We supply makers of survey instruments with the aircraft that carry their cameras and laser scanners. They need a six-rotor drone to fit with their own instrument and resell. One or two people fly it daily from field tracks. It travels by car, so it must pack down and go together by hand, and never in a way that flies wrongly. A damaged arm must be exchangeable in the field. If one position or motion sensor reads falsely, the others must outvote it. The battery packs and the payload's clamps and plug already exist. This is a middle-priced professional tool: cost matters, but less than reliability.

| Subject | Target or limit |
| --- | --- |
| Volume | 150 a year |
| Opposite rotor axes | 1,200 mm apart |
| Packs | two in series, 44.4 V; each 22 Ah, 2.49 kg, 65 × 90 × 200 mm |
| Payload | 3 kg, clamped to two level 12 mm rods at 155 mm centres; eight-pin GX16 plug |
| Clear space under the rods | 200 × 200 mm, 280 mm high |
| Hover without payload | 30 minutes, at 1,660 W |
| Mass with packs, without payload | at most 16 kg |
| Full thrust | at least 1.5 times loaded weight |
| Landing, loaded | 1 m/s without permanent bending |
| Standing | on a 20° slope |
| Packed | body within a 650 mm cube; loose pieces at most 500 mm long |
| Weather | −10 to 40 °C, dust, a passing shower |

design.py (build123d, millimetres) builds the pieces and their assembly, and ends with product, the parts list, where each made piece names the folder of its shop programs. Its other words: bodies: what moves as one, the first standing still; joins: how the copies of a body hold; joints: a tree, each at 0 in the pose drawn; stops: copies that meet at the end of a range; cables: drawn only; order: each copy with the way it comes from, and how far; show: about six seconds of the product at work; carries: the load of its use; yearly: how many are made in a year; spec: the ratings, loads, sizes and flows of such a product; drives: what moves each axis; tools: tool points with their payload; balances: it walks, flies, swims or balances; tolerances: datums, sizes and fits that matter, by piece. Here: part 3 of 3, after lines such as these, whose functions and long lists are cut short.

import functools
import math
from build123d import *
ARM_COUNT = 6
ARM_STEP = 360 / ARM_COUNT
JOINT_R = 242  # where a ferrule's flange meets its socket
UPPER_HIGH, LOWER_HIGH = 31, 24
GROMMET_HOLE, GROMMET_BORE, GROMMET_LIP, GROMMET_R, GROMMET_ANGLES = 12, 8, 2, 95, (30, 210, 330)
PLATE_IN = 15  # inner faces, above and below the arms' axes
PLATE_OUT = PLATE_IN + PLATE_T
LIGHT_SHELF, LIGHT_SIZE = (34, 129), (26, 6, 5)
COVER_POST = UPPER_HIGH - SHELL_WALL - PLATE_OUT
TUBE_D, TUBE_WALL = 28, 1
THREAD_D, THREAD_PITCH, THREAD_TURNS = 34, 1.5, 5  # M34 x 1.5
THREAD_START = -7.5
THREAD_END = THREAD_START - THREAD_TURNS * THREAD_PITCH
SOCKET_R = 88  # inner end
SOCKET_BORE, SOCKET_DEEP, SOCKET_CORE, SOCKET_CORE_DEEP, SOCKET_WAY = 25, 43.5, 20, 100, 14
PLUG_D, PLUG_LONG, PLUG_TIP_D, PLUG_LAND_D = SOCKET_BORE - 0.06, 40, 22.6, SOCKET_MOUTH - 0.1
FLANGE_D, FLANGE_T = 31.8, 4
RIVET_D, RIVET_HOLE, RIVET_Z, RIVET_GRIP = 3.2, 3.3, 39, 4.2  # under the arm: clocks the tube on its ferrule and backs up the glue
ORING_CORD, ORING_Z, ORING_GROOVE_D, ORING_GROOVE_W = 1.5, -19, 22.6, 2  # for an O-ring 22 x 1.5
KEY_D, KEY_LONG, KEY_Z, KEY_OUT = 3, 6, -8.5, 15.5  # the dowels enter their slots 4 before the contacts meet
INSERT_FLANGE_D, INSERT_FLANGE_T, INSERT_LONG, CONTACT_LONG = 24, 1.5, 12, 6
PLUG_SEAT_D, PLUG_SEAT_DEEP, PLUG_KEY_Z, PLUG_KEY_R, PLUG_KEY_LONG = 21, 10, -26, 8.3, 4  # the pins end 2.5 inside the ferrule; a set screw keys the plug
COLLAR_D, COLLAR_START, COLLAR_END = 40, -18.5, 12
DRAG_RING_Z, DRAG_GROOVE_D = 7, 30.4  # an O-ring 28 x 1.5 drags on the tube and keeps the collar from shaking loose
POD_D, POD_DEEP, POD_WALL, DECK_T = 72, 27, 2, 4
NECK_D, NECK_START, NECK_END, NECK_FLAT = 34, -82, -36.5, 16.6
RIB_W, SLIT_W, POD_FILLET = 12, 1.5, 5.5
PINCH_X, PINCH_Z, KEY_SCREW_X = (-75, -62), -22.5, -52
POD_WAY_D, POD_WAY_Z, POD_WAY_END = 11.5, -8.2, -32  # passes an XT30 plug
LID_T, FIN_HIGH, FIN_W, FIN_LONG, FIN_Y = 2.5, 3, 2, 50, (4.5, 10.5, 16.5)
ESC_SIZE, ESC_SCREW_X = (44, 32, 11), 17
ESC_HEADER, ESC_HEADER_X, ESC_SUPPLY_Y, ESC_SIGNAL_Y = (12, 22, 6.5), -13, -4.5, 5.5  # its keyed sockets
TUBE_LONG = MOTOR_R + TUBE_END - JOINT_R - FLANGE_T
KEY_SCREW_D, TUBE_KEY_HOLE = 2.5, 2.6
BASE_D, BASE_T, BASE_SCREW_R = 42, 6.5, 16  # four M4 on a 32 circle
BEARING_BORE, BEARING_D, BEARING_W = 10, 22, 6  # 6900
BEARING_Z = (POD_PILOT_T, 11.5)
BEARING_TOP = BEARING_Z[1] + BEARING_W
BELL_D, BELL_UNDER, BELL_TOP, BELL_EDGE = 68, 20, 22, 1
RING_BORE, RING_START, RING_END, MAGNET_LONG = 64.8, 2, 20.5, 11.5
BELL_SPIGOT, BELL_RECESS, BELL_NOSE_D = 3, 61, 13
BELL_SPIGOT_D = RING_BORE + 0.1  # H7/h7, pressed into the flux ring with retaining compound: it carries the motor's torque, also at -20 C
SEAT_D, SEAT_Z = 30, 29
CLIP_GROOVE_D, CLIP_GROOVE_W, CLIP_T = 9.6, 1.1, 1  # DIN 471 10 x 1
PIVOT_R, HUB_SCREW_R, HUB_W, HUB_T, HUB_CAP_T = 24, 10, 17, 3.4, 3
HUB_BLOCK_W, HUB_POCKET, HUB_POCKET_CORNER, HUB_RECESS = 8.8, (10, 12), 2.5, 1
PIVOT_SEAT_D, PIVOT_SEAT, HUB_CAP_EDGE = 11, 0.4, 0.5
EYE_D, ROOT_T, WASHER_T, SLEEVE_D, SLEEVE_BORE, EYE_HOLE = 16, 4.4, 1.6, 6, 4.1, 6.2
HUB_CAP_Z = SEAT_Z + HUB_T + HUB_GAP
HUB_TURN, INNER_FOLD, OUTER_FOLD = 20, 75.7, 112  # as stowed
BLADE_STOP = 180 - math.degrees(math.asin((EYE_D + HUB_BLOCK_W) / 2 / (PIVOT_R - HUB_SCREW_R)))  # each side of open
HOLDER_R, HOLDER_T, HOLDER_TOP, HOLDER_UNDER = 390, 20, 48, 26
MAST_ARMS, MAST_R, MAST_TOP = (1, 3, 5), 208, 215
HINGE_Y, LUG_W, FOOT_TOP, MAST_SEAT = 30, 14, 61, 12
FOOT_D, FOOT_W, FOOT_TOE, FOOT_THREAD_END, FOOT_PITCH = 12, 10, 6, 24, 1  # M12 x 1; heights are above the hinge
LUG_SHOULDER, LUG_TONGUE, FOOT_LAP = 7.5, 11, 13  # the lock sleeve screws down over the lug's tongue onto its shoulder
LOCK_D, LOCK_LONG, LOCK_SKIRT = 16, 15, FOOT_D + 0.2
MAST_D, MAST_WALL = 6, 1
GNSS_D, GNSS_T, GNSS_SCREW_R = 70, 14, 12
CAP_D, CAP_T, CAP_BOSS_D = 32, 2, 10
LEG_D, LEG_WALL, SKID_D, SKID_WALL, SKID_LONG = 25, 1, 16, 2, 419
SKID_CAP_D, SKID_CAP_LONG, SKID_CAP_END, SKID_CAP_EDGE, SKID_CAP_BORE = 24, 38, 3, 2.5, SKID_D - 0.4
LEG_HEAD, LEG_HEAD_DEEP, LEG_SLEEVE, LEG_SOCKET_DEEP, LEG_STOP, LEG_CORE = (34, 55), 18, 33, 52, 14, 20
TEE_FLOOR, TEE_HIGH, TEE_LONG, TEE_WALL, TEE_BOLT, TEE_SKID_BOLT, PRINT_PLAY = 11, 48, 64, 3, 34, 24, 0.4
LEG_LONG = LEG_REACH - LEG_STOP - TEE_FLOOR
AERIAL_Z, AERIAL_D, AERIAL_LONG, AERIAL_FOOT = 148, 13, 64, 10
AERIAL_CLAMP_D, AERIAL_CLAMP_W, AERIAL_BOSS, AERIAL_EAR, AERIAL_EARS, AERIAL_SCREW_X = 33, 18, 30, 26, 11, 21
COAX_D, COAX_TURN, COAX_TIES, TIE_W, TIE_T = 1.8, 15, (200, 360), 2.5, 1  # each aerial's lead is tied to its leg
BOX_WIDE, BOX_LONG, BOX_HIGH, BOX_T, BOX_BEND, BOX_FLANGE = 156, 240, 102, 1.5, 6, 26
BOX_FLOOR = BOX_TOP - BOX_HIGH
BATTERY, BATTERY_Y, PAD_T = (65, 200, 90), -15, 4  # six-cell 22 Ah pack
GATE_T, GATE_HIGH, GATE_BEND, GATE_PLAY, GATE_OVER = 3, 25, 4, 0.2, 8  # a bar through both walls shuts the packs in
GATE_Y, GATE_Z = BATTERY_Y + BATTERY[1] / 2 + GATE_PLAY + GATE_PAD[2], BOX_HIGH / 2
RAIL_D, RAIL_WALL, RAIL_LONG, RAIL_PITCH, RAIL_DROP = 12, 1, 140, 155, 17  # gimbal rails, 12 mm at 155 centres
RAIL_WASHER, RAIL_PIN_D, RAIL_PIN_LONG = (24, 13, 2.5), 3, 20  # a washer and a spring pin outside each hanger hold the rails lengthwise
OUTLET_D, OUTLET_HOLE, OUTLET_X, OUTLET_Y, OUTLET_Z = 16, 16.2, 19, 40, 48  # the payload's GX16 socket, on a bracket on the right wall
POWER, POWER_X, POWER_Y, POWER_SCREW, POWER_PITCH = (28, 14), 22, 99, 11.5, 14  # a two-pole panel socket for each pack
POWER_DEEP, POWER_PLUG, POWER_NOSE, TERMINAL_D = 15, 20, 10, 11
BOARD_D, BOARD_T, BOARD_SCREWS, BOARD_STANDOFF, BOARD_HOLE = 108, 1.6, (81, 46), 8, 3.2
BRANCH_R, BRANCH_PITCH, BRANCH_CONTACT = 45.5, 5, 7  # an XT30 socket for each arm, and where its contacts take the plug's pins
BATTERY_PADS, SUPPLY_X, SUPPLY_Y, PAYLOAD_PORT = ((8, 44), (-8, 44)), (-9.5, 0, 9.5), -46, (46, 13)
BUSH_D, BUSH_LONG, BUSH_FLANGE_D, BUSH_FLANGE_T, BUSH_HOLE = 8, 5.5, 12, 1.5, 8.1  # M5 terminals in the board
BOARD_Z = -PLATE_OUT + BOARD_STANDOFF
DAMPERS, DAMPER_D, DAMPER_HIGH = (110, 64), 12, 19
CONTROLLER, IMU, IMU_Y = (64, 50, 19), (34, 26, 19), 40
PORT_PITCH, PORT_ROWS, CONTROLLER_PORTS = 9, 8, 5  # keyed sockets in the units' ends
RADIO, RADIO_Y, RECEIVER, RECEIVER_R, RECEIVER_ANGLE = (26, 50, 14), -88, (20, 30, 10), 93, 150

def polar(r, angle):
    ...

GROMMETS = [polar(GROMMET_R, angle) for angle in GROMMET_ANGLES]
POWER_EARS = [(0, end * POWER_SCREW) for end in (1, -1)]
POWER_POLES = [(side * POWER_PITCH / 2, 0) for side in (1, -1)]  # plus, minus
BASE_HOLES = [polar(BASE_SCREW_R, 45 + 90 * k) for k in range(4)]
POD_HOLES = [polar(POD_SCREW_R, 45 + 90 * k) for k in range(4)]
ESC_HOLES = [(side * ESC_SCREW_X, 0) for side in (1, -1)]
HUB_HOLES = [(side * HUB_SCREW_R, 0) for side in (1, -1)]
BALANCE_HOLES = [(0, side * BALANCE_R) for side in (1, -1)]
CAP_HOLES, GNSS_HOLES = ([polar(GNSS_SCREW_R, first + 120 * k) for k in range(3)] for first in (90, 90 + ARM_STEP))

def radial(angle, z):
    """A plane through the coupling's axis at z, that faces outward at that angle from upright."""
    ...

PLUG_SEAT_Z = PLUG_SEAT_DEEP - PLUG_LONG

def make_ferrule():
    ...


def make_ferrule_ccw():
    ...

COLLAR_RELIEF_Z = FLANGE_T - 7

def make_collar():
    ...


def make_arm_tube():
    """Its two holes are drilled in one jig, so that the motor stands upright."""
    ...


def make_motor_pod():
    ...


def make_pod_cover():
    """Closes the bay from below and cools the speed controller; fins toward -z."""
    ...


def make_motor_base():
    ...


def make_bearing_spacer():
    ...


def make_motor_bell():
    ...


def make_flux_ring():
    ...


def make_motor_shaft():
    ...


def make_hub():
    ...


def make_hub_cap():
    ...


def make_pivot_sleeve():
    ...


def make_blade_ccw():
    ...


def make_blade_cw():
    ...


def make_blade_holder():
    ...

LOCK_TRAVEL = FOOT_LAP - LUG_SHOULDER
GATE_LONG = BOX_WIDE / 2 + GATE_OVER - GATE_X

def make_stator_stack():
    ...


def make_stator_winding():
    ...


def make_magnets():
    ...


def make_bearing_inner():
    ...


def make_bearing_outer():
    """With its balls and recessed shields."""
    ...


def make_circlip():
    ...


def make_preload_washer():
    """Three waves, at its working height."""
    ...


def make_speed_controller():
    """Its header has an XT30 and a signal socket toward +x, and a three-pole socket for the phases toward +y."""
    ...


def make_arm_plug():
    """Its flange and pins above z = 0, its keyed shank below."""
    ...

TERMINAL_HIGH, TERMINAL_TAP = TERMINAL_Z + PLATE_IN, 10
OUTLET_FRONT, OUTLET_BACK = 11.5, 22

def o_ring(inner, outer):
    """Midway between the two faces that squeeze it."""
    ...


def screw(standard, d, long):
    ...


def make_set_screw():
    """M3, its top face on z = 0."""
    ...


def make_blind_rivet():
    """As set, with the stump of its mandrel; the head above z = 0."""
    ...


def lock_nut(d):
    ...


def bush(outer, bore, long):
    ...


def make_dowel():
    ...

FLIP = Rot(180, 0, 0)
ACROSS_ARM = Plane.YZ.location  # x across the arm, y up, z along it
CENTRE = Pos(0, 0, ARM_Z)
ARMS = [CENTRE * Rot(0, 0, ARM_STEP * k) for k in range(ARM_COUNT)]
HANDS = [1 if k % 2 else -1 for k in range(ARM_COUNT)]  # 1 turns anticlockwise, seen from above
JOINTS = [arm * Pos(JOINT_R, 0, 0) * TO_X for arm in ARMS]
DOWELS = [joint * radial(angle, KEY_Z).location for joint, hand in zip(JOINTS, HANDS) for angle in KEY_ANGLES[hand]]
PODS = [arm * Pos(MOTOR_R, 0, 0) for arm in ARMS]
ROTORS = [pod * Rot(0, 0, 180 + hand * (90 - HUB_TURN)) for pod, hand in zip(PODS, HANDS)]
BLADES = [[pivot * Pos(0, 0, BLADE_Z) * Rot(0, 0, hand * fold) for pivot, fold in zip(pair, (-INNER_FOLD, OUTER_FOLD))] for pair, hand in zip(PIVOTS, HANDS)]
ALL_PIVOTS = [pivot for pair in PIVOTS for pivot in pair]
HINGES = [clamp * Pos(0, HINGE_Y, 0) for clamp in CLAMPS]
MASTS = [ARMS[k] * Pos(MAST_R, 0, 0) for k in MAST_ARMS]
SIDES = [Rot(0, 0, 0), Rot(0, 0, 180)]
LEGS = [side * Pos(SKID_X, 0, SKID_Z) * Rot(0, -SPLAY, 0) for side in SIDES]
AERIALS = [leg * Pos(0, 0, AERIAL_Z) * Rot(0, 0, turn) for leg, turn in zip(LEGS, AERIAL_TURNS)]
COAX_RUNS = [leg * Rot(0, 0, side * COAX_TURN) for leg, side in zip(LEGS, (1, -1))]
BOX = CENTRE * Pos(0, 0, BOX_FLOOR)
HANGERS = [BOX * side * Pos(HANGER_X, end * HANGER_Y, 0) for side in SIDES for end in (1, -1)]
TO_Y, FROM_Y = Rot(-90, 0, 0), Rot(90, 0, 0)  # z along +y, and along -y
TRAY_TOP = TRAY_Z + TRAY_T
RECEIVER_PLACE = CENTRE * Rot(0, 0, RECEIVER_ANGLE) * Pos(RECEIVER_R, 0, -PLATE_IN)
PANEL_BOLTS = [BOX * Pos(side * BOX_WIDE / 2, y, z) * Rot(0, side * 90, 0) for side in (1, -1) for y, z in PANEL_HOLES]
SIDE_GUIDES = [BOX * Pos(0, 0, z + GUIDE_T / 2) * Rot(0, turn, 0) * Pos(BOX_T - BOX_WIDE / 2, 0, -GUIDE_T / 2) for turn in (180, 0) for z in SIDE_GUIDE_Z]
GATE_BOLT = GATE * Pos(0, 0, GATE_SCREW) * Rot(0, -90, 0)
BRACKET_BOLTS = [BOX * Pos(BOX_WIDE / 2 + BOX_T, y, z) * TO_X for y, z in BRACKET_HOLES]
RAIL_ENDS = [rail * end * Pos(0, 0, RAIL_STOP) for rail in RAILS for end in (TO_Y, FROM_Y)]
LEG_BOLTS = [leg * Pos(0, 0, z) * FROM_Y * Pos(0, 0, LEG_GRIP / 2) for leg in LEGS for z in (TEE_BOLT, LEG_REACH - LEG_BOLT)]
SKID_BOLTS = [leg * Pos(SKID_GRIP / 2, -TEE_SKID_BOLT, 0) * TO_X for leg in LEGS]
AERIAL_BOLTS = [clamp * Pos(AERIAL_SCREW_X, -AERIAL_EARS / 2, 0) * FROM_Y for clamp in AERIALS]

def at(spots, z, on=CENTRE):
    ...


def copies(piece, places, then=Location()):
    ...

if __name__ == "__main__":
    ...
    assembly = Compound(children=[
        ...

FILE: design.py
        *copies(make_ferrule(), JOINTS[0::2]),  # Ferrule
        *copies(make_ferrule_ccw(), JOINTS[1::2]),  # Ferrule CCW
        *copies(make_dowel(), DOWELS, Pos(0, 0, KEY_OUT - KEY_LONG)),  # Dowel
        *copies(o_ring(ORING_GROOVE_D, SOCKET_BORE), JOINTS, Pos(0, 0, ORING_Z)),  # O-ring
        *copies(make_arm_plug(), JOINTS, Pos(0, 0, PLUG_SEAT_Z) * FLIP),  # Arm plug
        *copies(make_set_screw(), JOINTS, radial(0, PLUG_KEY_Z).offset(PLUG_KEY_R + PLUG_KEY_LONG).location),  # Plug screw
        *copies(make_collar(), JOINTS),  # Collar
        *copies(o_ring(TUBE_D, DRAG_GROOVE_D), JOINTS, Pos(0, 0, DRAG_RING_Z)),  # Drag ring
        *copies(make_arm_tube(), JOINTS, Pos(0, 0, FLANGE_T)),  # Arm tube
        *copies(make_blind_rivet(), JOINTS, radial(180, RIVET_Z).offset(TUBE_D / 2).location),  # Arm rivet
        *copies(make_motor_pod(), PODS),  # Motor pod
        *copies(screw("ISO4762", 3, 12), [pod * Pos(x, -RIB_W / 2, PINCH_Z) for pod in PODS for x in PINCH_X], FROM_Y),  # Pinch screw
        *copies(screw("ISO7380", KEY_SCREW_D, 4), PODS, Pos(KEY_SCREW_X, 0, NECK_FLAT)),  # Key screw
        *copies(make_pod_cover(), PODS, Pos(0, 0, -POD_DEEP)),  # Pod cover
        *copies(screw("ISO7380", 3, 8), [spot for pod in PODS for spot in at(POD_HOLES, -POD_DEEP - LID_T, pod)], FLIP),  # Pod cover screw
        *copies(make_speed_controller(), PODS, Pos(0, 0, -POD_DEEP)),  # Speed controller
        *copies(screw("ISO7380", 3, 6), [spot for pod in PODS for spot in at(ESC_HOLES, -POD_DEEP - LID_T, pod)], FLIP),  # Controller screw
        *copies(make_motor_base(), PODS),  # Motor base
        *copies(screw("ISO4762", 4, 10), [spot for pod in PODS for spot in at(BASE_HOLES, -DECK_T, pod)], FLIP),  # Motor screw
        *copies(make_stator_stack(), PODS),  # Stator stack
        *copies(make_stator_winding(), PODS),  # Stator winding
        *copies(make_bearing_outer(), [pod * Pos(0, 0, z) for pod in PODS for z in BEARING_Z]),  # Bearing outer ring
        *copies(make_bearing_inner(), [pod * Pos(0, 0, z) for pod in PODS for z in BEARING_Z]),  # Bearing inner ring
        *copies(make_bearing_spacer(), PODS, Pos(0, 0, BEARING_Z[0] + BEARING_W)),  # Bearing spacer
        *copies(make_motor_bell(), ROTORS),  # Motor bell
        *copies(screw("ISO7380", 3, 4), [spot for rotor in ROTORS for spot in at(BALANCE_HOLES, BELL_TOP, rotor)]),  # Balance screw
        *copies(make_preload_washer(), ROTORS, Pos(0, 0, BEARING_TOP)),  # Preload washer
        *copies(make_flux_ring(), ROTORS),  # Flux ring
        *copies(make_magnets(), ROTORS),  # Magnet ring
        *copies(make_motor_shaft(), ROTORS),  # Motor shaft
        *copies(make_circlip(), ROTORS, Pos(0, 0, BEARING_Z[0] - CLIP_T)),  # Circlip
        *copies(make_hub(), ROTORS, Pos(0, 0, SEAT_Z)),  # Hub
        *copies(make_hub_cap(), ROTORS, Pos(0, 0, HUB_CAP_Z)),  # Hub cap
        *copies(screw("ISO7380", 4, 20), [spot for rotor in ROTORS for spot in at(HUB_HOLES, HUB_CAP_Z + HUB_CAP_T - HUB_RECESS, rotor)]),  # Hub screw
        *copies(screw("ISO7380", 4, 20), ALL_PIVOTS, Pos(0, 0, HUB_CAP_Z + HUB_CAP_T - PIVOT_SEAT)),  # Pivot screw
        *copies(lock_nut(4), ALL_PIVOTS, Pos(0, 0, SEAT_Z) * FLIP),  # Pivot nut
        *copies(make_pivot_sleeve(), ALL_PIVOTS, Pos(0, 0, SEAT_Z + HUB_T)),  # Pivot sleeve
        *copies(bush(12, 6.4, WASHER_T), ALL_PIVOTS, Pos(0, 0, SEAT_Z + HUB_T)),  # Lower blade washer
        *copies(bush(12, 6.4, WASHER_T), ALL_PIVOTS, Pos(0, 0, HUB_CAP_Z - WASHER_T)),  # Upper blade washer
        *copies(make_blade_cw(), [place for pair in BLADES[0::2] for place in pair]),  # Blade CW
        *copies(make_blade_ccw(), [place for pair in BLADES[1::2] for place in pair]),  # Blade CCW
        *copies(make_blade_holder(), ARMS, Pos(HOLDER_R - HOLDER_T / 2, 0, 0) * ACROSS_ARM),  # Blade holder
    ])


# ---------------------------------------------------------------- product

BLACK, WHITE = "black anodised", "white plastic"
EACH_ARM, EACH_MAST = range(ARM_COUNT), range(len(MAST_ARMS))
ZUP, ZDOWN = [0, 0, 1], [0, 0, -1]
THREAD_TRAVEL = THREAD_PITCH - THREAD_END  # until the collar's thread is clear of the socket's nose
COLLAR_TURN = 360 * THREAD_TRAVEL / THREAD_PITCH
LOCK_TURN, GATE_TURN = 360 * LOCK_TRAVEL / FOOT_PITCH, 360 * 8
HOLDER_TRAVEL = HOLDER_R - HOLDER_T / 2 - JOINT_R - COLLAR_END  # off the blades' tips, back to the collar


def point(place, x=0, y=0, z=0):
    return [round(v, 3) for v in (place * Pos(x, y, z)).position]

def way(place, x=0, y=0, z=0):
    return [round(v, 6) for v in ((place * Pos(x, y, z)).position - place.position).normalized()]


def of(piece, k=0, count=1):
    """The names of the k-th set of that many copies."""
    return [f"{piece}-{k * count + n + 1}" for n in range(count)]


def one(piece, k=0):
    return of(piece, k)[0]


def handed(piece, k):
    """The k-th arm's copy of a piece that is keyed by the rotor's hand."""
    return one(piece + " CCW" if HANDS[k] > 0 else piece, k // 2)


def blade_name(k, n):
    return one("Blade CCW" if HANDS[k] > 0 else "Blade CW", k // 2 * 2 + n)


def made(material, finish, folder=None, **more):
    return {"material": material, "finish": finish, **({"folder": folder} if folder else {}), **more}


def bought(name, material, finish, grams, **more):
    return {"bought": name, "material": material, "finish": finish, "grams": grams, **more}


def standard(name, finish="blackened steel"):
    return {"bought": name, "finish": finish}


def thread(d, start, end, male=False, pitch=None):
    return {"male": male, "d": d, "pitch": pitch or {2.5: 0.45, 3: 0.5, 4: 0.7, 5: 0.8}[d], "from": list(start), "to": list(end)}


def tapped(d, spots, z0, z1):
    return [thread(d, (x, y, z0), (x, y, z1)) for x, y in spots]


ALU, ALU_HARD, ALU_SHEET = "aluminium 6061-T6", "aluminium 7075-T6", "aluminium 5052-H32"
STATOR = "wound brushless motor stator 6010, 24 slots, 130 KV, 60 V 25 A"
CONNECTOR = "keyed blind-mate connector with leads, 2 power contacts 30 A and 2 signal contacts"
OUTLET = "GX16 panel socket with a sealing boot, 8 female contacts, 125 V 5 A"
PIECES = {
    "Upper shell": made("ASA", WHITE), "Lower shell": made("ASA", WHITE), "Cover": made("ASA", WHITE),
    "Status lens": made("resin", "clear"), "Gasket": made("foam", "white foam"),
    "Lower plate": made(ALU, BLACK), "Upper plate": made(ALU, BLACK), "Avionics tray": made(ALU, BLACK),
    "Distribution board": made("FR4", "green"),
    "Bus bar": made("copper", "tin"),
    **dict.fromkeys(("Arm socket", "Arm socket CCW"), made(ALU, BLACK, threads=[thread(THREAD_D, (0, 0, THREAD_START), (0, 0, THREAD_END), True, THREAD_PITCH)])),
    "Collar": made(ALU, BLACK, threads=[thread(THREAD_D, (0, 0, THREAD_END), (0, 0, COLLAR_RELIEF_Z), False, THREAD_PITCH)]),
    "Ferrule": made(ALU, BLACK), "Ferrule CCW": made(ALU, BLACK), "Arm tube": made(ALU, BLACK), "Motor pod": made(ALU, BLACK), "Pod cover": made(ALU, BLACK),
    "Motor base": made(ALU, BLACK), "Bearing spacer": made(ALU, "plain aluminium"), "Motor bell": made(ALU, BLACK),
    "Flux ring": made("structural steel S355", "black paint"), "Motor shaft": made("stainless steel 303", "stainless steel"),
    "Hub": made(ALU_HARD, BLACK), "Hub cap": made(ALU_HARD, BLACK), "Pivot sleeve": made("stainless steel 303", "stainless steel"),
    "Blade CW": made("PA6-GF30", "#232327 plastic"), "Blade CCW": made("PA6-GF30", "#232327 plastic"), "Blade holder": made("foam", "black foam"),
    "Mast clamp": made(ALU, BLACK), "Mast strap": made(ALU, BLACK), "Mast": made(ALU_HARD, BLACK), "Mast cap": made(ALU, BLACK),
    "Mast foot": made(ALU, BLACK, threads=[thread(FOOT_D, (0, 0, FOOT_THREAD_END - FOOT_PITCH), (0, 0, FOOT_LAP), True, FOOT_PITCH)]),
    "Lock sleeve": made(ALU, BLACK, threads=[thread(FOOT_D, (0, 0, LOCK_TRAVEL), (0, 0, LOCK_LONG), False, FOOT_PITCH)]),
    "Leg socket": made(ALU, BLACK), "Leg block": made(ALU, "plain aluminium"), "Leg": made(ALU_HARD, BLACK), "Skid": made(ALU_HARD, BLACK),
    "Tee": made("PA12", "black plastic"), "Aerial clamp": made("PA12", "black plastic"),
    "Front skid cap": made("rubber EPDM", "black rubber", "skid_cap"), "Rear skid cap": made("rubber EPDM", "#8c2428 rubber", "skid_cap"),
    "Battery box": made(ALU_SHEET, BLACK), "Front panel": made(ALU_SHEET, BLACK), "Rail hanger": made(ALU_SHEET, BLACK),
    "Gate bar": made(ALU_SHEET, BLACK), "Outlet bracket": made(ALU_SHEET, BLACK), "Payload rail": made(ALU, BLACK),
    **dict.fromkeys(("Battery pad", "Front pad", "Side guide", "Top guide"), made("foam", "black foam")),
    "Stator stack": bought(STATOR, "silicon steel", "grey steel", 112), "Stator winding": bought(STATOR, "copper", "copper", 52),
    "Magnet ring": bought("magnet ring for brushless motor rotor 6010, 28 poles, NdFeB", "neodymium magnet", "nickel", 30),
    "Bearing outer ring": standard("BEARING 6900", "steel"), "Bearing inner ring": standard("BEARING 6900", "steel"),
    "Circlip": bought("shaft circlip DIN 471 10 x 1, groove 9.6 x 1.1", "spring steel", "blackened spring steel", 0.4),
    "Preload washer": bought("wave spring washer for bearing 624, 12.6 x 10 x 0.2, 15 N", "spring steel", "bright steel", 0.07, flexible=True),
    "Speed controller": bought("potted brushless speed controller, 60 V 40 A, surges to 100 V, with current limit, CAN bus and keyed sockets", "aluminium and resin", "dark grey plastic", 41,
                               threads=tapped(3, ESC_HOLES, 0, 5)),
    "Arm receptacle": bought(CONNECTOR + ", floating receptacle", "nylon and brass", "yellow plastic", 12),
    "Arm plug": bought(CONNECTOR + ", plug", "nylon and brass", "yellow plastic", 8),
    "Flight controller": bought("flight controller with inertial unit, barometer and regulators for its units, two supply inputs, 12 V 4 W", "aluminium", "dark grey anodised", 66),
    "Inertial unit": bought("inertial measurement unit with barometer, 5 V 1 W", "aluminium", "dark grey anodised", 38),
    "Data radio": bought("telemetry radio with a coaxial socket, 12 V 6 W", "aluminium", "grey anodised", 40),
    "Control receiver": bought("radio control receiver with a coaxial socket, 5 V 0.5 W", "ABS", "black plastic", 12),
    "Status light": bought("status LED module, 5 V 1 W", "PC", WHITE, 2),
    "GNSS antenna": bought("GNSS antenna with receiver and compass, 5 V 0.5 W", "ASA", WHITE, 48, threads=tapped(3, GNSS_HOLES, 0, 5)),
    "Aerial": bought("rod antenna 2.4 GHz with coaxial lead", "ABS", "black plastic", 12),
    "Battery": bought("lithium polymer battery pack 6S 22.2 V 22 Ah 25 C, with protection board, thermistor and pull loop", "lithium cells", "dark grey plastic", 2490),
    "Battery socket": bought("two-pole panel socket, 7 mm contacts, 150 A, M5 terminals", "nylon and brass", "yellow plastic", 28,
                             threads=tapped(2.5, POWER_EARS, 0, 3) + tapped(5, POWER_POLES, TERMINAL_HIGH, TERMINAL_HIGH - TERMINAL_TAP)),
    "Battery plug": bought("two-pole anti-spark plug, 7 mm contacts, 150 A", "nylon and brass", "yellow plastic", 22),
    "Main fuse": bought("MIDI bolt-down fuse 150 A 58 V", "nylon and copper", "black plastic", 5),
    "Board terminal": bought("solder-in screw terminal M5, 180 A", "brass", "tin", 2.6, threads=tapped(5, [(0, 0)], BUSH_FLANGE_T, -BUSH_LONG)),
    "Payload socket": bought(OUTLET, "zinc alloy", "nickel", 13, threads=[thread(OUTLET_D, (0, 0, 0), (0, 0, OUTLET_FRONT), True, 1)]),
    "Payload socket nut": bought(OUTLET, "brass", "nickel", 1.4, threads=[thread(OUTLET_D, (0, 0, 0), (0, 0, 2), False, 1)]),
    "Gate screw": bought("knurled thumb screw M4 x 8, with collar and locking patch, head 16 x 9.5", "stainless steel 303", "stainless steel", 8.4, threads=[thread(4, (0, 0, 0), (0, 0, -8), True)]),
    "Arm rivet": bought("blind rivet 3.2 x 8, dome, aluminium, grip 3.5 to 5", "aluminium", "black anodised", 0.4, set=True),
    "Mast pin": bought("slotted spring pin ISO 8752 2 x 10, heavy duty, 2.82 kN", "spring steel", "blackened spring steel", 0.15, flexible=True),
    "Rail pin": bought("slotted spring pin ISO 8752 3 x 20, heavy duty, 6.32 kN", "spring steel", "blackened spring steel", 0.66, flexible=True),
    "Seam seal": bought("self-adhesive closed-cell foam strip 2 x 1, cut to length", "foam", "white foam", 0.1),
    "Damper": bought("silicone vibration damper 12 x 19, M3 inserts", "silicone", "blue rubber", 3, threads=tapped(3, [(0, 0)], 0, 5) + tapped(3, [(0, 0)], DAMPER_HIGH, DAMPER_HIGH - 5)),
    "Cable tie": bought("cable tie 2.5 x 140, UV-resistant nylon", "PA6", "black plastic", 0.4, flexible=True),
    "Clamp liner": bought("self-adhesive rubber tape 10 x 1", "rubber", "black rubber", 1.3),
    "Gate pad": bought("self-adhesive rubber tape 25 x 1", "rubber", "black rubber", 4.5),
    **dict.fromkeys(("Shell grommet", "Plate grommet"), bought("rubber grommet for a 12 mm hole, 12 x 8, 2 mm panel", "rubber", "black rubber", 0.7)),
    "Rail grommet": bought("rubber grommet for a 16 mm hole, 16 x 11, 1.5 mm panel", "rubber", "black rubber", 1.4),
    "Cover post": bought("male-female hexagon standoff M3 x 12 + 6, 5.5 across flats, brass", "brass", "brass", 2.7,
                         threads=[thread(3, (0, 0, 0), (0, 0, -6), True), thread(3, (0, 0, COVER_POST), (0, 0, COVER_POST - 6))]),
    "Plate post": bought("hexagon standoff M3 x 30, female-female, 5.5 across flats, brass", "brass", "brass", 5.9,
                         threads=tapped(3, [(0, 0)], 0, 8) + tapped(3, [(0, 0)], 2 * PLATE_IN, 2 * PLATE_IN - 8)),
    "Shell spacer": bought("aluminium round spacer M3 x 5, plain, outside 6", "aluminium", "plain aluminium", 0.3),
    "Box spacer": bought("aluminium round spacer M4 x 10, plain, outside 8", "aluminium", "plain aluminium", 1),
    **dict.fromkeys(("Lower blade washer", "Upper blade washer"), bought("ptfe washer M6, 6.4 x 12 x 1.6", "ptfe", WHITE, 0.3)),
    "O-ring": standard("ORING 22x1.5", "black rubber"), "Drag ring": standard("ORING 28x1.5", "black rubber"), "Dowel": standard("ISO2338 3x6", "steel"),
    "Board standoff": standard("STANDOFF M3x8", "zinc steel"), "Box nut": standard("CLINCH M4", "zinc steel"), "Gate standoff": standard("STANDOFF M4x6", "zinc steel"),
    "Rail washer": standard("NYLON M12", "black plastic"), "Balance screw": standard("ISO7380 M3x4", "stainless steel"),
    **dict.fromkeys(("Fuse screw", "Bus bar screw"), standard("ISO7380 M5x10", "zinc steel")),
    "Cover screw": standard("ISO7380 M3x8", "stainless steel"),
    "Cover washer": bought("thick plain washer DIN 7349 M3, 3.2 x 9 x 1", "stainless steel", "stainless steel", 0.4),
    "Pivot screw": standard("ISO7380 M4x20", "stainless steel"),
    **{name: standard(size) for size, names in {
        "ISO7380 M2.5x5": ["Battery socket screw", "Receptacle screw"], "ISO7380 M2.5x4": ["Key screw"], "ISO7380 M3x16": ["Shell screw"], "ISO7380 M3x30": ["Skid bolt"],
        "ISO7380 M3x6": ["Board screw", "Damper screw", "Tray screw", "Antenna screw", "Controller screw"], "ISO4026 M3x4": ["Plug screw"], "DIN137 M4": ["Hinge washer"],
        "ISO7380 M3x8": ["Panel screw", "Hanger screw", "Bracket screw", "Pod cover screw"], "ISO7380 M4x8": ["Lower socket screw", "Upper socket screw"],
        "ISO7380 M4x20": ["Hub screw"], "ISO4762 M3x12": ["Mast clamp screw", "Pinch screw"], "ISO4762 M3x16": ["Aerial screw"],
        "ISO4762 M4x10": ["Motor screw"], "ISO4762 M4x16": ["Box screw"], "ISO4762 M4x18": ["Hinge screw"], "ISO4762 M4x40": ["Leg bolt", "Leg socket screw"],
        "ISO10511 M3": ["Panel nut", "Hanger nut", "Bracket nut", "Skid nut", "Aerial nut"], "ISO10511 M4": ["Leg nut", "Hinge nut", "Pivot nut"]}.items() for name in names},
}
PIECES = {name: entry if "bought" in entry else {"folder": name.lower().replace(" ", "_"), **entry} for name, entry in PIECES.items()}


def sets(k, **counts):
    """The copies of the k-th arm or mast; a piece's name is written with _ for a space."""
    return [name for piece, count in counts.items() for name in of(piece.replace("_", " "), k, count)]


BODIES = {"frame": ["Lower plate-1"]}
JOINS = [["Status lens-1", "Upper shell-1", "glue"], ["Gasket-1", "Upper shell-1", "glue"], ["Status light-1", "Upper plate-1", "glue"],
         *[[seal, "Lower shell-1", "glue"] for seal in of("Seam seal", 0, ARM_COUNT)],
         *[[foam, "Battery box-1", "glue"] for foam in ["Battery pad-1", *of("Side guide", 0, 4), *of("Top guide", 0, 2)]],
         ["Front pad-1", "Front panel-1", "glue"], ["Gate pad-1", "Gate bar-1", "glue"],
         ["Gate standoff-1", "Battery box-1", "press"], ["Data radio-1", "Lower plate-1", "glue"], ["Control receiver-1", "Lower plate-1", "glue"],
         *[[unit, "Avionics tray-1", "glue"] for unit in ["Flight controller-1", *of("Inertial unit", 0, 2)]],
         *[[post, "Lower plate-1", "press"] for post in of("Board standoff", 0, 4)],
         *[[nut, "Battery box-1", "press"] for nut in of("Box nut", 0, 4)],
         *[[rubber, "Lower shell-1", "snap"] for rubber in of("Shell grommet", 0, 3)],
         *[[rubber, "Lower plate-1", "snap"] for rubber in of("Plate grommet", 0, 3)],
         *[[one("Rail grommet", n), one("Rail hanger", n), "snap"] for n in range(4)],
         *[[one("Payload rail", n // 2), one("Rail grommet", n), "press"] for n in range(4)],
         *[[one("Rail pin", n), one("Payload rail", n // 2), "press"] for n in range(4)],
         *[[one("Cable tie", n), one("Leg", n // 2), "tie"] for n in range(4)]]
AXES, DRIVES, STOPS = [], [], []
BODIES["gate"], BODIES["gate screw"] = ["Gate bar-1", "Gate pad-1"], ["Gate screw-1"]
AXES += [{"name": "gate screw", "type": "screw", "on": "frame", "moves": "gate screw", "at": point(GATE_BOLT), "axis": [-1, 0, 0], "pitch": 0.7, "range": [0, GATE_TURN], "comes_out": True},
         {"name": "gate", "type": "slide", "on": "frame", "moves": "gate", "at": point(BOX, 0, GATE_Y + GATE_T / 2, GATE_Z), "axis": [-1, 0, 0], "range": [0, GATE_LONG], "comes_out": True,
          "after": {"gate screw": GATE_TURN}, "holds_by": ["Gate screw-1", "Gate bar-1"]}]
for n in range(2):
    JOINS += [[one(a, n), one(b, n), how] for a, b, how in (("Front skid cap", "Skid", "press"), ("Rear skid cap", "Skid", "press"),
              ("Aerial", "Aerial clamp", "glue"), ("Aerial clamp", "Leg", "clamp"), ("Battery plug", "Battery socket", "press"))]
    JOINS += [[one("Board terminal", n), "Distribution board-1", "solder"]]
for k in EACH_ARM:
    arm, rotor, collar, holder = (f"{word} {k + 1}" for word in ("arm", "rotor", "collar", "holder"))
    outward = way(ARMS[k], x=1)
    BODIES[arm] = [handed("Ferrule", k), one("O-ring", k), *sets(k, Dowel=2, Arm_plug=1, Plug_screw=1, Arm_tube=1, Arm_rivet=1, Motor_pod=1, Pinch_screw=2, Key_screw=1,
                   Pod_cover=1, Pod_cover_screw=4, Speed_controller=1, Controller_screw=2,
                   Motor_base=1, Motor_screw=4, Stator_stack=1, Stator_winding=1, Bearing_outer_ring=2, Bearing_spacer=1)]
    BODIES[rotor] = sets(k, Motor_bell=1, Balance_screw=2, Preload_washer=1, Flux_ring=1, Magnet_ring=1, Motor_shaft=1, Circlip=1, Bearing_inner_ring=2, Hub=1, Hub_cap=1, Hub_screw=2,
                         Pivot_screw=2, Pivot_nut=2, Pivot_sleeve=2, Lower_blade_washer=2, Upper_blade_washer=2)
    BODIES[collar], BODIES[holder] = sets(k, Collar=1, Drag_ring=1), of("Blade holder", k)
    JOINS += [[one(a, k), one(b, k), how] for a, b, how in (
        ("Motor pod", "Arm tube", "clamp"), ("Stator stack", "Motor base", "glue"), ("Motor bell", "Flux ring", "press"), ("Magnet ring", "Flux ring", "glue"),
        ("Motor shaft", "Motor bell", "press"), ("Circlip", "Motor shaft", "snap"))]
    JOINS += [[handed("Ferrule", k), one("Arm tube", k), "glue"], *[[dowel, handed("Ferrule", k), "press"] for dowel in of("Dowel", k, 2)]]
    JOINS += [[outer, one("Motor base", k), "press"] for outer in of("Bearing outer ring", k, 2)]
    JOINS += [[inner, one("Motor shaft", k), "press"] for inner in of("Bearing inner ring", k, 2)]
    AXES += [
        {"name": arm, "type": "slide", "on": "frame", "moves": arm, "at": point(JOINTS[k]), "axis": outward, "range": [0, PLUG_LONG + 15], "comes_out": True,
         "after": {collar: COLLAR_TURN}, "holds_by": [one("Collar", k), handed("Ferrule", k)]},
        {"name": collar, "type": "screw", "on": "frame", "moves": collar, "at": point(JOINTS[k]), "axis": outward, "pitch": THREAD_PITCH, "range": [0, COLLAR_TURN], "comes_out": True},
        {"name": rotor, "type": "hinge", "on": arm, "moves": rotor, "at": point(PODS[k], z=BASE_T), "axis": [0, 0, HANDS[k]], "after": {holder: HOLDER_TRAVEL}},
        {"name": holder, "type": "slide", "on": arm, "moves": holder, "at": point(ARMS[k], HOLDER_R), "axis": way(ARMS[k], x=-1), "range": [0, HOLDER_TRAVEL],
         "holds_by": [one("Blade holder", k), one("Arm tube", k)]}]
    DRIVES += [{"joint": rotor, "by": [one("Stator stack", k), one("Magnet ring", k)], "rated": 0.9, "peak": 1.6, "speed": 4800 * 6, "brake": False}]
    for n, (side, fold) in enumerate((("inner", INNER_FOLD), ("outer", OUTER_FOLD))):
        name = f"{side} blade {k + 1}"
        ends = [round(fold + end * BLADE_STOP, 1) for end in (-1, 1)]
        other = {f"outer blade {k + 1}": OUTER_FOLD} if n == 0 else {f"inner blade {k + 1}": INNER_FOLD}
        BODIES[name] = [blade_name(k, n)]
        AXES += [{"name": name, "type": "hinge", "on": rotor, "moves": name, "at": point(BLADES[k][n]), "axis": [0, 0, HANDS[k] * (1 - 2 * n)],
                  "range": ends, "after": {holder: HOLDER_TRAVEL, **other}, "holds_by": [one("Upper blade washer", 2 * k + n), blade_name(k, n)]}]
        STOPS += [{"joint": name, "at": end, "between": [blade_name(k, n), one("Hub", k)]} for end in ends]
for j in EACH_MAST:
    name, lock = f"mast {j + 1}", f"mast lock {j + 1}"
    BODIES[name], BODIES[lock] = sets(j, Mast_foot=1, Mast=1, Mast_pin=2, Mast_cap=1, GNSS_antenna=1, Antenna_screw=3), of("Lock sleeve", j)
    JOINS += [[one("Mast", j), one("Mast foot", j), "glue"], [one("Mast", j), one("Mast cap", j), "glue"],
              [one("Mast pin", 2 * j), one("Mast foot", j), "press"], [one("Mast pin", 2 * j + 1), one("Mast cap", j), "press"],
              [one("Clamp liner", j), "Upper shell-1", "glue"], [one("Clamp liner", j), "Lower shell-1", "glue"], [one("Mast clamp", j), one("Clamp liner", j), "clamp"]]
    AXES += [{"name": name, "type": "hinge", "on": "frame", "moves": name, "at": point(HINGES[j]), "axis": way(HINGES[j], z=-1), "range": [0, 90],
              "after": {lock: LOCK_TURN}, "holds_by": [one("Lock sleeve", j), one("Mast clamp", j)]},
             {"name": lock, "type": "screw", "on": name, "moves": lock, "at": point(MASTS[j], z=HINGE_Y + FOOT_LAP), "axis": ZUP, "pitch": FOOT_PITCH,
              "range": [0, 360 * (FOOT_THREAD_END - LUG_SHOULDER) / FOOT_PITCH], "comes_out": True}]  # it only comes off its thread, and stays captive on the mast under the cap
    STOPS += [{"joint": lock, "at": 0, "between": [one("Lock sleeve", j), one("Mast clamp", j)]}]
    STOPS += [{"joint": name, "at": end, "between": [one("Mast foot", j), one("Mast clamp", j)]} for end in (0, 90)]


def put(names, direction=None, travel=0, **more):
    return {"put": [names] if isinstance(names, str) else names, **({"from": direction, "travel": travel} if direction else {}), **more}


def group(name, steps, direction, travel):
    return [{"group": name, "steps": steps}, put("@" + name, direction, travel)]


def bolted(bolt, nut, place, travel):
    """A screw from the side that the place's z points to, and its nut from the other."""
    return [put(bolt, way(place, z=1), travel), put(nut, way(place, z=-1), 10)]


def socket_steps(k):
    return group(f"socket {k + 1}", [put(handed("Arm socket", k)), put(one("Arm receptacle", k), way(ARMS[k], x=1), 60), put(one("Receptacle screw", k), ZUP, 8)], ZUP, 20)


def box_steps():
    steps = [put("Battery box-1"), put(of("Box nut", 0, 4), ZDOWN, 5), put("Gate standoff-1", [1, 0, 0], 10), put("Front panel-1", [0, -1, 0], 25)]
    for n, place in enumerate(PANEL_BOLTS):
        steps += bolted(one("Panel screw", n), one("Panel nut", n), place, 10)
    steps += [put(of("Hanger screw", 0, 8), ZUP, 10)]
    for n, place in enumerate(HANGERS):
        steps += group(f"hanger {n + 1}", [put(one("Rail hanger", n)), put(one("Rail grommet", n), way(place, y=-1), 8)], ZDOWN, 10)
    steps += [put(of("Hanger nut", 0, 8), ZDOWN, 8), put(of("Payload rail", 0, 2), [0, 1, 0], RAIL_LONG)]
    for n, place in enumerate(RAIL_ENDS):
        steps += [put(one("Rail washer", n), way(place, z=1), 16), put(one("Rail pin", n), way(place, x=1), RAIL_PIN_LONG)]
    steps += [put("Outlet bracket-1", [1, 0, 0], 10)]
    for n, place in enumerate(BRACKET_BOLTS):
        steps += bolted(one("Bracket screw", n), one("Bracket nut", n), place, 10)
    steps += [put("Payload socket-1", ZUP, 15), put("Payload socket nut-1", ZDOWN, 15)]
    steps += [put("Battery pad-1", ZUP, BOX_HIGH), put("Front pad-1", [0, 1, 0], 10), put(of("Top guide", 0, 2), ZDOWN, 10)]
    return steps + [put(one("Side guide", n), way(place, x=1), 15) for n, place in enumerate(SIDE_GUIDES)]


def leg_steps(n):
    leg = LEGS[n]
    return [*group(f"leg {n + 1}", [
        put(one("Tee", n)), put(one("Skid", n), [0, 1, 0], SKID_LONG), *bolted(one("Skid bolt", n), one("Skid nut", n), SKID_BOLTS[n], 32),
        put(one("Front skid cap", n), [0, -1, 0], SKID_CAP_LONG), put(one("Rear skid cap", n), [0, 1, 0], SKID_CAP_LONG),
        put(one("Leg", n), way(leg, z=1), TEE_HIGH), *bolted(one("Leg bolt", 2 * n), one("Leg nut", 2 * n), LEG_BOLTS[2 * n], 42),
        put(one("Aerial clamp", n), way(leg, z=1), LEG_LONG), *bolted(one("Aerial screw", n), one("Aerial nut", n), AERIAL_BOLTS[n], 18),
        put(one("Aerial", n), way(AERIALS[n], x=-1), AERIAL_FOOT)], way(leg, z=-1), LEG_SOCKET_DEEP),
        *bolted(one("Leg bolt", 2 * n + 1), one("Leg nut", 2 * n + 1), LEG_BOLTS[2 * n + 1], 42)]


def mast_steps(j):
    mast = group(f"mast set {j + 1}", [put(one("Mast foot", j)), put(one("Lock sleeve", j), ZUP, 26), put(one("Mast", j), ZUP, 15), put(one("Mast cap", j), ZUP, 15),
                                       put(of("Mast pin", j, 2), way(MASTS[j], x=1), 12), put(one("GNSS antenna", j), ZUP, 10), put(of("Antenna screw", j, 3), ZDOWN, 8)], ZUP, 20)
    hinge = [put(one("Hinge washer", j), way(HINGES[j], z=-1), 5), *bolted(one("Hinge screw", j), one("Hinge nut", j), HINGES[j] * FLIP, 20)]
    return [put(one("Clamp liner", j), in_place="wound"), put(one("Mast clamp", j), ZUP, 25), put(one("Mast strap", j), ZDOWN, 25),
            put(of("Mast clamp screw", j, 2), ZUP, 32), *mast, *hinge]


def arm_steps(k):
    outward, inward = way(ARMS[k], x=1), way(ARMS[k], x=-1)
    bearings = [[one("Bearing outer ring", 2 * k + n), one("Bearing inner ring", 2 * k + n)] for n in (0, 1)]
    bell = group(f"bell {k + 1}", [put(one("Motor bell", k)), put(one("Motor shaft", k), ZUP, 35), put(one("Flux ring", k), ZDOWN, 20), put(one("Magnet ring", k), ZDOWN, 20),
                                   put(of("Balance screw", k, 2), ZUP, 6), put(one("Preload washer", k), ZDOWN, 22)], ZUP, 30)
    # The shaft enters the upper bearing while a tubular anvil backs its inner ring through the open seat.
    # The lower bearing follows under a punch that bears on both its rings, with the shaft's head on the anvil
    motor = group(f"motor {k + 1}", [
        put(one("Motor base", k)), put(bearings[1], ZDOWN, 20), put([one("Stator stack", k), one("Stator winding", k)], ZUP, 20), *bell,
        put(one("Bearing spacer", k), ZDOWN, 14), put(bearings[0], ZDOWN, 10), put(one("Circlip", k), ZDOWN, 5)], ZUP, 10)
    lid = group(f"pod lid {k + 1}", [put(one("Pod cover", k)), put(one("Speed controller", k), ZUP, 10), put(of("Controller screw", k, 2), ZDOWN, 10)], ZDOWN, 15)
    pod = group(f"pod {k + 1}", [put(one("Motor pod", k)), *motor, put(of("Motor screw", k, 4), ZDOWN, 30)], outward, 45)
    # The drag ring goes over the tube's outer taper with silicone grease, once the ferrule's glue has cured
    collar = group(f"collar set {k + 1}", [put(one("Collar", k)), put(one("Drag ring", k), outward, 8)], outward, TUBE_LONG + 30)
    # The plug's leads are pushed through the tube into the open pod, and plugged into the speed controller before the lid goes on
    arm = group(f"arm set {k + 1}", [
        put(handed("Ferrule", k)), *[put(one("Dowel", n), way(DOWELS[n], z=1), 8) for n in (2 * k, 2 * k + 1)], put(one("O-ring", k), inward, 32),
        put(one("Arm tube", k), outward, 50), *collar, put(one("Arm rivet", k), ZDOWN, 10), *pod, put(one("Key screw", k), ZUP, 6), put(of("Pinch screw", k, 2), way(ARMS[k], y=-1), 14),
        put(one("Arm plug", k), inward, 25), put(one("Plug screw", k), ZUP, 6), *lid, put(of("Pod cover screw", k, 4), ZDOWN, 10)], outward, PLUG_LONG + 15)
    propeller = group(f"propeller {k + 1}", [
        put(one("Hub", k)), put(of("Pivot sleeve", k, 2), ZUP, 10), put(of("Lower blade washer", k, 2), ZUP, 10), put(blade_name(k, 0), ZUP, 15), put(blade_name(k, 1), ZUP, 15),
        put(of("Upper blade washer", k, 2), ZUP, 5), put(one("Hub cap", k), ZUP, 5), put(of("Pivot screw", k, 2), ZUP, 22), put(of("Pivot nut", k, 2), ZDOWN, 8)], ZUP, 15)
    return [*arm, *propeller, put(of("Hub screw", k, 2), ZUP, 22), put(one("Blade holder", k), path=[[v * HOLDER_TRAVEL * 0.6 for v in inward], [0, 0, 45]])]


# Every screw without a lock nut goes in with thread-locker. Leads are laid as their units go in; they have no steps of their own
ORDER = [
    put("Lower plate-1"), put(of("Board standoff", 0, 4), ZDOWN, 10), put(of("Battery socket", 0, 2), ZUP, 18), put(of("Battery socket screw", 0, 4), ZDOWN, 8),
    put("Main fuse-1", ZUP, 10), put(of("Fuse screw", 0, 2), ZUP, 12), *[step for k in EACH_ARM for step in socket_steps(k)],
    put(of("Lower socket screw", 0, 12), ZDOWN, 10), put(of("Plate grommet", 0, 3), ZUP, 6), put(of("Damper", 0, 4), ZUP, 10), put(of("Damper screw", 0, 4), ZDOWN, 8),
    put(of("Shell spacer", 0, 6), ZDOWN, 8), *group("belly", [put("Lower shell-1"), put(of("Shell grommet", 0, 3), ZDOWN, 6), put(of("Seam seal", 0, ARM_COUNT), ZUP, 5)], ZDOWN, 30),
    put(of("Plate post", 0, 6), ZUP, 10), put(of("Shell screw", 0, 6), ZDOWN, 18),
    put(of("Box spacer", 0, 4), ZDOWN, 12), *group("box", box_steps(), ZDOWN, 60), put(of("Box screw", 0, 4), ZUP, 18),
    *group("board", [put("Distribution board-1"), put(of("Board terminal", 0, 2), ZUP, 8)], ZUP, 30), put(of("Board screw", 0, 4), ZUP, 8),
    put(of("Bus bar", 0, 2), ZUP, 25), put(of("Bus bar screw", 0, 4), ZUP, 12), put(["Data radio-1", "Control receiver-1"], ZUP, 35),
    *group("avionics", [put("Avionics tray-1"), put(["Flight controller-1", *of("Inertial unit", 0, 2)], ZUP, 10)], ZUP, 20), put(of("Tray screw", 0, 4), ZUP, 8),
    put(of("Leg block", 0, 4), ZUP, 32), put("Upper plate-1", ZUP, 15), put(of("Upper socket screw", 0, 12), ZUP, 10),
    *[put(one("Leg socket", n), way(LEGS[n], z=-1), 20) for n in range(2)], put(of("Leg socket screw", 0, 8), ZUP, 42),
    put(of("Cover post", 0, 6), ZUP, 8), put("Status light-1", ZUP, 10),
    *group("canopy", [put("Upper shell-1"), put("Status lens-1", ZUP, 12), put("Gasket-1", ZUP, 5)], ZUP, 35),
    *leg_steps(0), *leg_steps(1), put(of("Cable tie", 0, 4), in_place="tied"),
    *[step for j in EACH_MAST for step in mast_steps(j)], *[step for k in EACH_ARM for step in arm_steps(k)],
    put(of("Cover washer", 0, 6), ZUP, 5), put("Cover-1", ZUP, 10), put(of("Cover screw", 0, 6), ZUP, 12),
    *[put(pack, [0, 1, 0], BOX_LONG) for pack in of("Battery", 0, 2)],
    *group("gate set", [put("Gate bar-1"), put("Gate pad-1", [0, -1, 0], 5)], [-1, 0, 0], GATE_LONG), put("Gate screw-1", [-1, 0, 0], 10),
    put(of("Battery plug", 0, 2), path=[[0, 0, -14], [0, 40, 0]])]

# Supply rails
#   44.4 V (50.4 V full), 37 A in hover, 50 A with 3 kg, 137 A for seconds: two packs in series, through 8 AWG leads, 150 A plugs and two 24 mm2 bus bars, to the distribution board.
#   The 150 A main fuse is the packs' series link, under the hatch. The board's suppressor clamps at 87 V; all that hangs on this rail bears 100 V that long.
#   44.4 V, 22 A peak to each arm: its own 30 A fuse on the board, XT30 plug, 14 AWG pair, 30 A arm connector, XT30 plug, 40 A speed controller; three 16 AWG phases to the stator.
#   A shorted arm blows only its own fuse. Each speed controller limits its current to 22 A and reports it. No brake, no encoder.
#   44.4 V 3 A, fused on the board, to the payload's socket.
#   12 V 1 A twice, from the board's two regulators to the flight controller's two supply inputs, each with the battery's voltage as a signal; either bears its 10 W alone.
#   12 V 1 A, from the board's third regulator to the data radio. Each regulator has a 1 A fuse.
# Signals, all at the flight controller, which also feeds these units with 5 V
#   a CAN pair to each speed controller; a bus lead to each GNSS antenna and inertial unit; a lead each to the receiver, radio and status light;
#   CAN, shutter trigger and time mark to the payload's socket. The left rod aerial serves the receiver, the right one the data radio.
# A lead of several cores is drawn as one; each ends in a keyed plug, of which only the socket is drawn
# Stopping: the transmitter's kill switch cuts all six throttles through the receiver; pulling either battery plug isolates the aircraft.
RED, JET, GREY, BLUE = "red rubber", "black rubber", "grey rubber", "blue rubber"
MAIN_D, BRANCH_D, PHASE_D, SIGNAL_D, GNSS_LEAD_D, PAYLOAD_LEAD_D = 6.5, 3.2, 2.2, 2, 3, 3


def run(body, place, *stations):
    """Stations of a cable on one body: (x, y, z) or (x, y, z, direction); without a direction it heads from the last station to the next."""
    out = []
    for n, station in enumerate(stations):
        before, after = Vector(stations[max(n - 1, 0)][:3]), Vector(stations[min(n + 1, len(stations) - 1)][:3])
        heading = station[3] if len(station) > 3 else tuple(after - before)
        out.append([body, point(place, *station[:3]), way(place, *heading)])
    return out


def cable(d, finish, *runs):
    return {"d": d, "finish": finish, "through": [station for part in runs for station in part]}


def port(end, column, row):
    """A socket of the flight controller, and the way out of it."""
    return end * (CONTROLLER[0] / 2 - 1), (column - CONTROLLER_PORTS // 2) * PORT_PITCH, TRAY_TOP + CONTROLLER[2] / 2 + (row - 0.5) * PORT_ROWS, (end, 0, 0)


def into(station):
    return (*station[:3], tuple(-v for v in station[3]))


ALONG, BACK, REARWARD, FORWARD = (1, 0, 0), (-1, 0, 0), (0, 1, 0), (0, -1, 0)
BOARD_TOP = BOARD_Z + BOARD_T
BOARD_PORT_Z, ESC_PORT_X, ESC_PORT_Z = BOARD_TOP + 2.6, ESC_HEADER_X + ESC_HEADER[0] / 2 - 1, ESC_SIZE[2] + ESC_HEADER[2] / 2 - POD_DEEP
RECEPTACLE_R, PLUG_R = JOINT_R - SOCKET_DEEP - INSERT_LONG, JOINT_R + PLUG_SEAT_Z + INSERT_LONG
PLUG_Z, RADIO_FACE, RADIO_Z = -PLATE_IN - POWER_DEEP - POWER_PLUG, RADIO_Y + RADIO[0] / 2 - 1, RADIO[2] / 2 - PLATE_IN
RECEIVER_PORTS = [(1 - RECEIVER[0] / 2, side * PORT_PITCH / 2, RECEIVER[2] / 2, ALONG) for side in (1, -1)]
LOOP_R = 20  # of the packs' leads
CABLES = []
for k in EACH_ARM:
    arm = f"arm {k + 1}"
    for side, colour in ((-1, RED), (1, JET)):  # in the pod each lead makes a loop, so that the lid can be lowered 50 mm with its speed controller
        pin, way_z, bay_z = ESC_SUPPLY_Y + side * BRANCH_PITCH / 2, POD_WAY_Z - 0.5 + side * 1.7, ESC_PORT_Z + 0.8 + side * 1.7
        CABLES += [
            cable(BRANCH_D, colour, run("frame", ARMS[k], *[(r, side * BRANCH_PITCH / 2, BOARD_PORT_Z, ALONG) for r in (BRANCH_R + BRANCH_CONTACT, 72)],
                                        (SOCKET_R, side * 2.2, -2, ALONG), (150, side * 2.2, -2, ALONG), (RECEPTACLE_R, side * 4.5, -3, ALONG))),
            cable(BRANCH_D, colour, run(arm, ARMS[k], (PLUG_R, side * 4.5, -3, ALONG), (JOINT_R + RIVET_Z, side * 3, -2, ALONG)),
                  run(arm, PODS[k], (-90, 0, way_z, ALONG), (-33, 0, way_z, ALONG), (-23, -10, bay_z, FORWARD), (-13, -20, bay_z, (1, -0.1, 0)), (6, pin - 20, bay_z, ALONG),
                      (16, pin - 10, bay_z, REARWARD), (6, pin, ESC_PORT_Z, BACK), (ESC_PORT_X, pin, ESC_PORT_Z, BACK)))]
    CABLES += [cable(SIGNAL_D, GREY, run(arm, ARMS[k], (PLUG_R, 0, 5, ALONG), (300, 2, 3, ALONG)),
                     run(arm, PODS[k], (-90, 3.2, -6.5, ALONG), (-33, 3.2, -6.5, ALONG), (-14, 2.5, -7.5, ALONG), (-1, 10, -9, (0.6, 0.8, -0.1)), (9, ESC_SIGNAL_Y + 12, -11.5, ALONG),
                         (15, ESC_SIGNAL_Y + 6, ESC_PORT_Z, FORWARD), (9, ESC_SIGNAL_Y, ESC_PORT_Z, BACK), (ESC_PORT_X, ESC_SIGNAL_Y, ESC_PORT_Z, BACK)))]
    CABLES += [cable(PHASE_D, BLUE, run(arm, PODS[k], *[(ESC_HEADER_X + 2.6 * n, y, ESC_PORT_Z, REARWARD) for y in (ESC_HEADER[1] / 2 - 1, 18)], (-4 + 2 * n, 26, -12 + 2.4 * n, ALONG),
                                        (17.5, 17.5, -12 + 2.4 * n, (0.7, -0.7, 0)), (25, 7.5 + n, -11.5 + 2.4 * n, (0.4, -1, 0.2)), *[(26.3, 2.4 * n, z, ZUP) for z in (-2, 3.3)])) for n in (-1, 0, 1)]
    half, turn = SIDES[k in (2, 3, 4)], (k + 1) % 3 - 1  # the controller's end that serves this arm, and which way the arm lies from it
    start = run("frame", CENTRE * half, port(1, 2 + 2 * turn, 0), *([(43, turn * 30, 11.5), (36, turn * 57, 10)] if turn else [(56, 0, 11)]))
    CABLES += [cable(SIGNAL_D, GREY, start, run("frame", ARMS[k], (SOCKET_R, 0, 3.5, ALONG), (150, 0, 3.5, ALONG), (RECEPTACLE_R, 0, 5, ALONG)))]
for n, side in enumerate((1, -1)):
    for pole, wire in ((1, RED), (-1, JET)):
        root, tip = side * 50 + pole * 4, side * POWER_X + pole * POWER_PITCH / 2
        CABLES += [cable(MAIN_D, wire, run("frame", CENTRE, (root, BATTERY_Y + BATTERY[1] / 2, PLUG_Z, REARWARD), (root, POWER_Y + LOOP_R, PLUG_Z, REARWARD),
                                           (root - side * 8, POWER_Y + 2 * LOOP_R, PLUG_Z - LOOP_R, (-side * 0.3, 0, -1)), (tip + side * 8, POWER_Y + LOOP_R, PLUG_Z - 2 * LOOP_R, (-side * 0.3, -1, 0)),
                                           (tip, POWER_Y, PLUG_Z - LOOP_R, ZUP), (tip, POWER_Y, PLUG_Z, ZUP)))]
    CABLES += [cable(SIGNAL_D, RED, run("frame", CENTRE, (side * SUPPLY_X[2], SUPPLY_Y - 3, BOARD_PORT_Z, FORWARD), (side * 22, -66, 2), (side * 45, -60, 16), (side * 49, -24, 13),
                                        into(port(side, 1, 0))))]
    CABLES += [cable(SIGNAL_D, GREY, run("frame", CENTRE * SIDES[n], port(1, 4, 1), (42, 29, 19), (32, IMU_Y, 16), (IMU[0] / 2 - 1, IMU_Y, TRAY_TOP + IMU[2] / 2, BACK)))]
    grommet_x, grommet_y = GROMMETS[2][0] * side, GROMMETS[2][1]
    inside = (run("frame", CENTRE, (72, -51, -1), (40, -68, 1.5), (22, -61, -3), (1.5 * PORT_PITCH, RADIO_FACE, RADIO_Z, FORWARD)) if side > 0 else
              run("frame", CENTRE, (-79, -36, 3), (-76, 0, 12), (-67, 25, -2)) + run("frame", RECEIVER_PLACE, RECEIVER_PORTS[0]))
    CABLES += [cable(COAX_D, JET, run("frame", AERIALS[n], (AERIAL_FOOT + 1 - AERIAL_BOSS, 0, 0, ZUP), (AERIAL_FOOT + 1 - AERIAL_BOSS, 0, 12, ZUP)),
                     run("frame", COAX_RUNS[n], *[(-(LEG_D + COAX_D) / 2 - 0.1, 0, z, ZUP) for z in (COAX_TIES[0] - 3, COAX_TIES[1] + 3)]),
                     run("frame", CENTRE, (side * 92, -34, -70, (-side * 0.3, -0.5, 1)), *[(grommet_x, grommet_y + 2, z, ZUP) for z in (-LOWER_HIGH - 4, 2 - PLATE_IN)]), inside)]
outlet = BOX_WIDE / 2 + OUTLET_X, OUTLET_Y, BOX_FLOOR + OUTLET_Z + OUTLET_BACK

for d, colour, start, (x, y), spread in ((PAYLOAD_LEAD_D, RED, [(*PAYLOAD_PORT, BOARD_PORT_Z, ALONG), (66, 16, -3), (78, 34, 3)], (0.9, -2.1), 1.5),
                                         (SIGNAL_D, GREY, [port(1, 2, 1), (60, 4, 20), (74, 24, 13), (80.5, 42, 9), (80, 49, -3)], (-2.4, 0), -1.5)):
    CABLES += [cable(d, colour, run("frame", CENTRE, *start, *[(GROMMETS[0][0] + x, GROMMETS[0][1] + y, z, ZDOWN) for z in (2 - PLATE_IN, -LOWER_HIGH - 4)], (outlet[0] + spread, *outlet[1:], ZDOWN)))]
CABLES += [
    cable(SIGNAL_D, RED, run("frame", CENTRE, (SUPPLY_X[1], SUPPLY_Y - 3, BOARD_PORT_Z, FORWARD), (-PORT_PITCH / 2, RADIO_FACE, RADIO_Z, FORWARD))),
    cable(SIGNAL_D, GREY, run("frame", CENTRE, port(1, 0, 1), (43, -31, 21), (28, -59, 17), (10, -63, 0), (PORT_PITCH / 2, RADIO_FACE, RADIO_Z, FORWARD))),
    cable(SIGNAL_D, GREY, run("frame", CENTRE, port(-1, 1, 1), (-45, -24, 24), (-38, -72, 24), (-20, -104, 21), (-8, LIGHT_SIZE[1] + 1 - LIGHT_SHELF[1], PLATE_OUT + 2.5, FORWARD))),
    cable(SIGNAL_D, GREY, run("frame", CENTRE, port(-1, 4, 1), (-52, 28, 19), (-63, 43, 4, (0, 0.2, -1))), run("frame", RECEIVER_PLACE, RECEIVER_PORTS[1]))]
for j, (k, side, socket) in enumerate(zip(MAST_ARMS, (-1, 1, 1), (port(1, 3, 1), port(-1, 2, 1), port(1, 1, 1)))):
    first = (270 - ARM_STEP * k) % 360  # the lead leaves each antenna opposite its pointer, and makes two turns round the mast
    coil = [(*polar((MAST_D + GNSS_LEAD_D) / 2 + 0.6, first + (900 - first) * n / 10), MAST_TOP - 48 - 9.5 * n) for n in range(11)]
    entry = polar(GROMMET_R, side * 30)
    CABLES += [cable(GNSS_LEAD_D, JET, run(f"mast {j + 1}", MASTS[j], (*polar(CAP_D / 2 + 3, first), MAST_TOP - GNSS_T, (*polar(-0.3, first), -1)), (*polar(9, first - 25), MAST_TOP - 35), *coil),
                     run("frame", ARMS[k], (MAST_R - 17, side * 3, 48, (-0.5, side * 0.2, -1)), (180, side * 14, 18), (160, side * 26, 5), (141, side * 45, -8), (119, side * 53, -26),
                         (96, side * 51, -41), *[(entry[0] + 2.2, entry[1], z, ZUP) for z in (-LOWER_HIGH - 5, 2 - PLATE_IN)], (*polar(86, side * 30), 5), (*polar(68, side * 30), 19)),
                     run("frame", CENTRE, into(socket)))]

UNFOLDED = {f"{side} blade {k + 1}": fold for k in EACH_ARM for side, fold in (("inner", INNER_FOLD), ("outer", OUTER_FOLD))}

product = {
    "name": "Surveying hexacopter, 1,200 mm",
    "yearly": 150,
    "pieces": PIECES,
    "bodies": BODIES,
    "joins": JOINS,
    "joints": AXES,
    "stops": STOPS,
    "drives": DRIVES,
    "tolerances": {piece: {"features": [{"at": [d / 2, 0, RING_END - BELL_SPIGOT / 2], "size": band, "ra": 0.8}]}
                   for piece, d, band in (("Motor bell", BELL_SPIGOT_D, "h7"), ("Flux ring", RING_BORE, "H7"))},
    "tools": [{"on": "Payload rail-1", "at": point(BOX, z=-RAIL_DROP), "payload_kg": 3}],
    "carries": [{"on": of("Payload rail", 0, 2), "newtons": 30}],
    "balances": True,
    "cables": CABLES,
    "order": ORDER,
    "show": [{"move": {f"holder {k + 1}": HOLDER_TRAVEL for k in EACH_ARM}, "seconds": 1},
             {"move": UNFOLDED, "seconds": 1.5},
             {"move": {f"rotor {k + 1}": 2160 for k in EACH_ARM}, "seconds": 4, "steady": True}],
    "spec": {"grams": 13000, "volts": 44.4, "watts": 1660, "run_hours": 0.5},
}
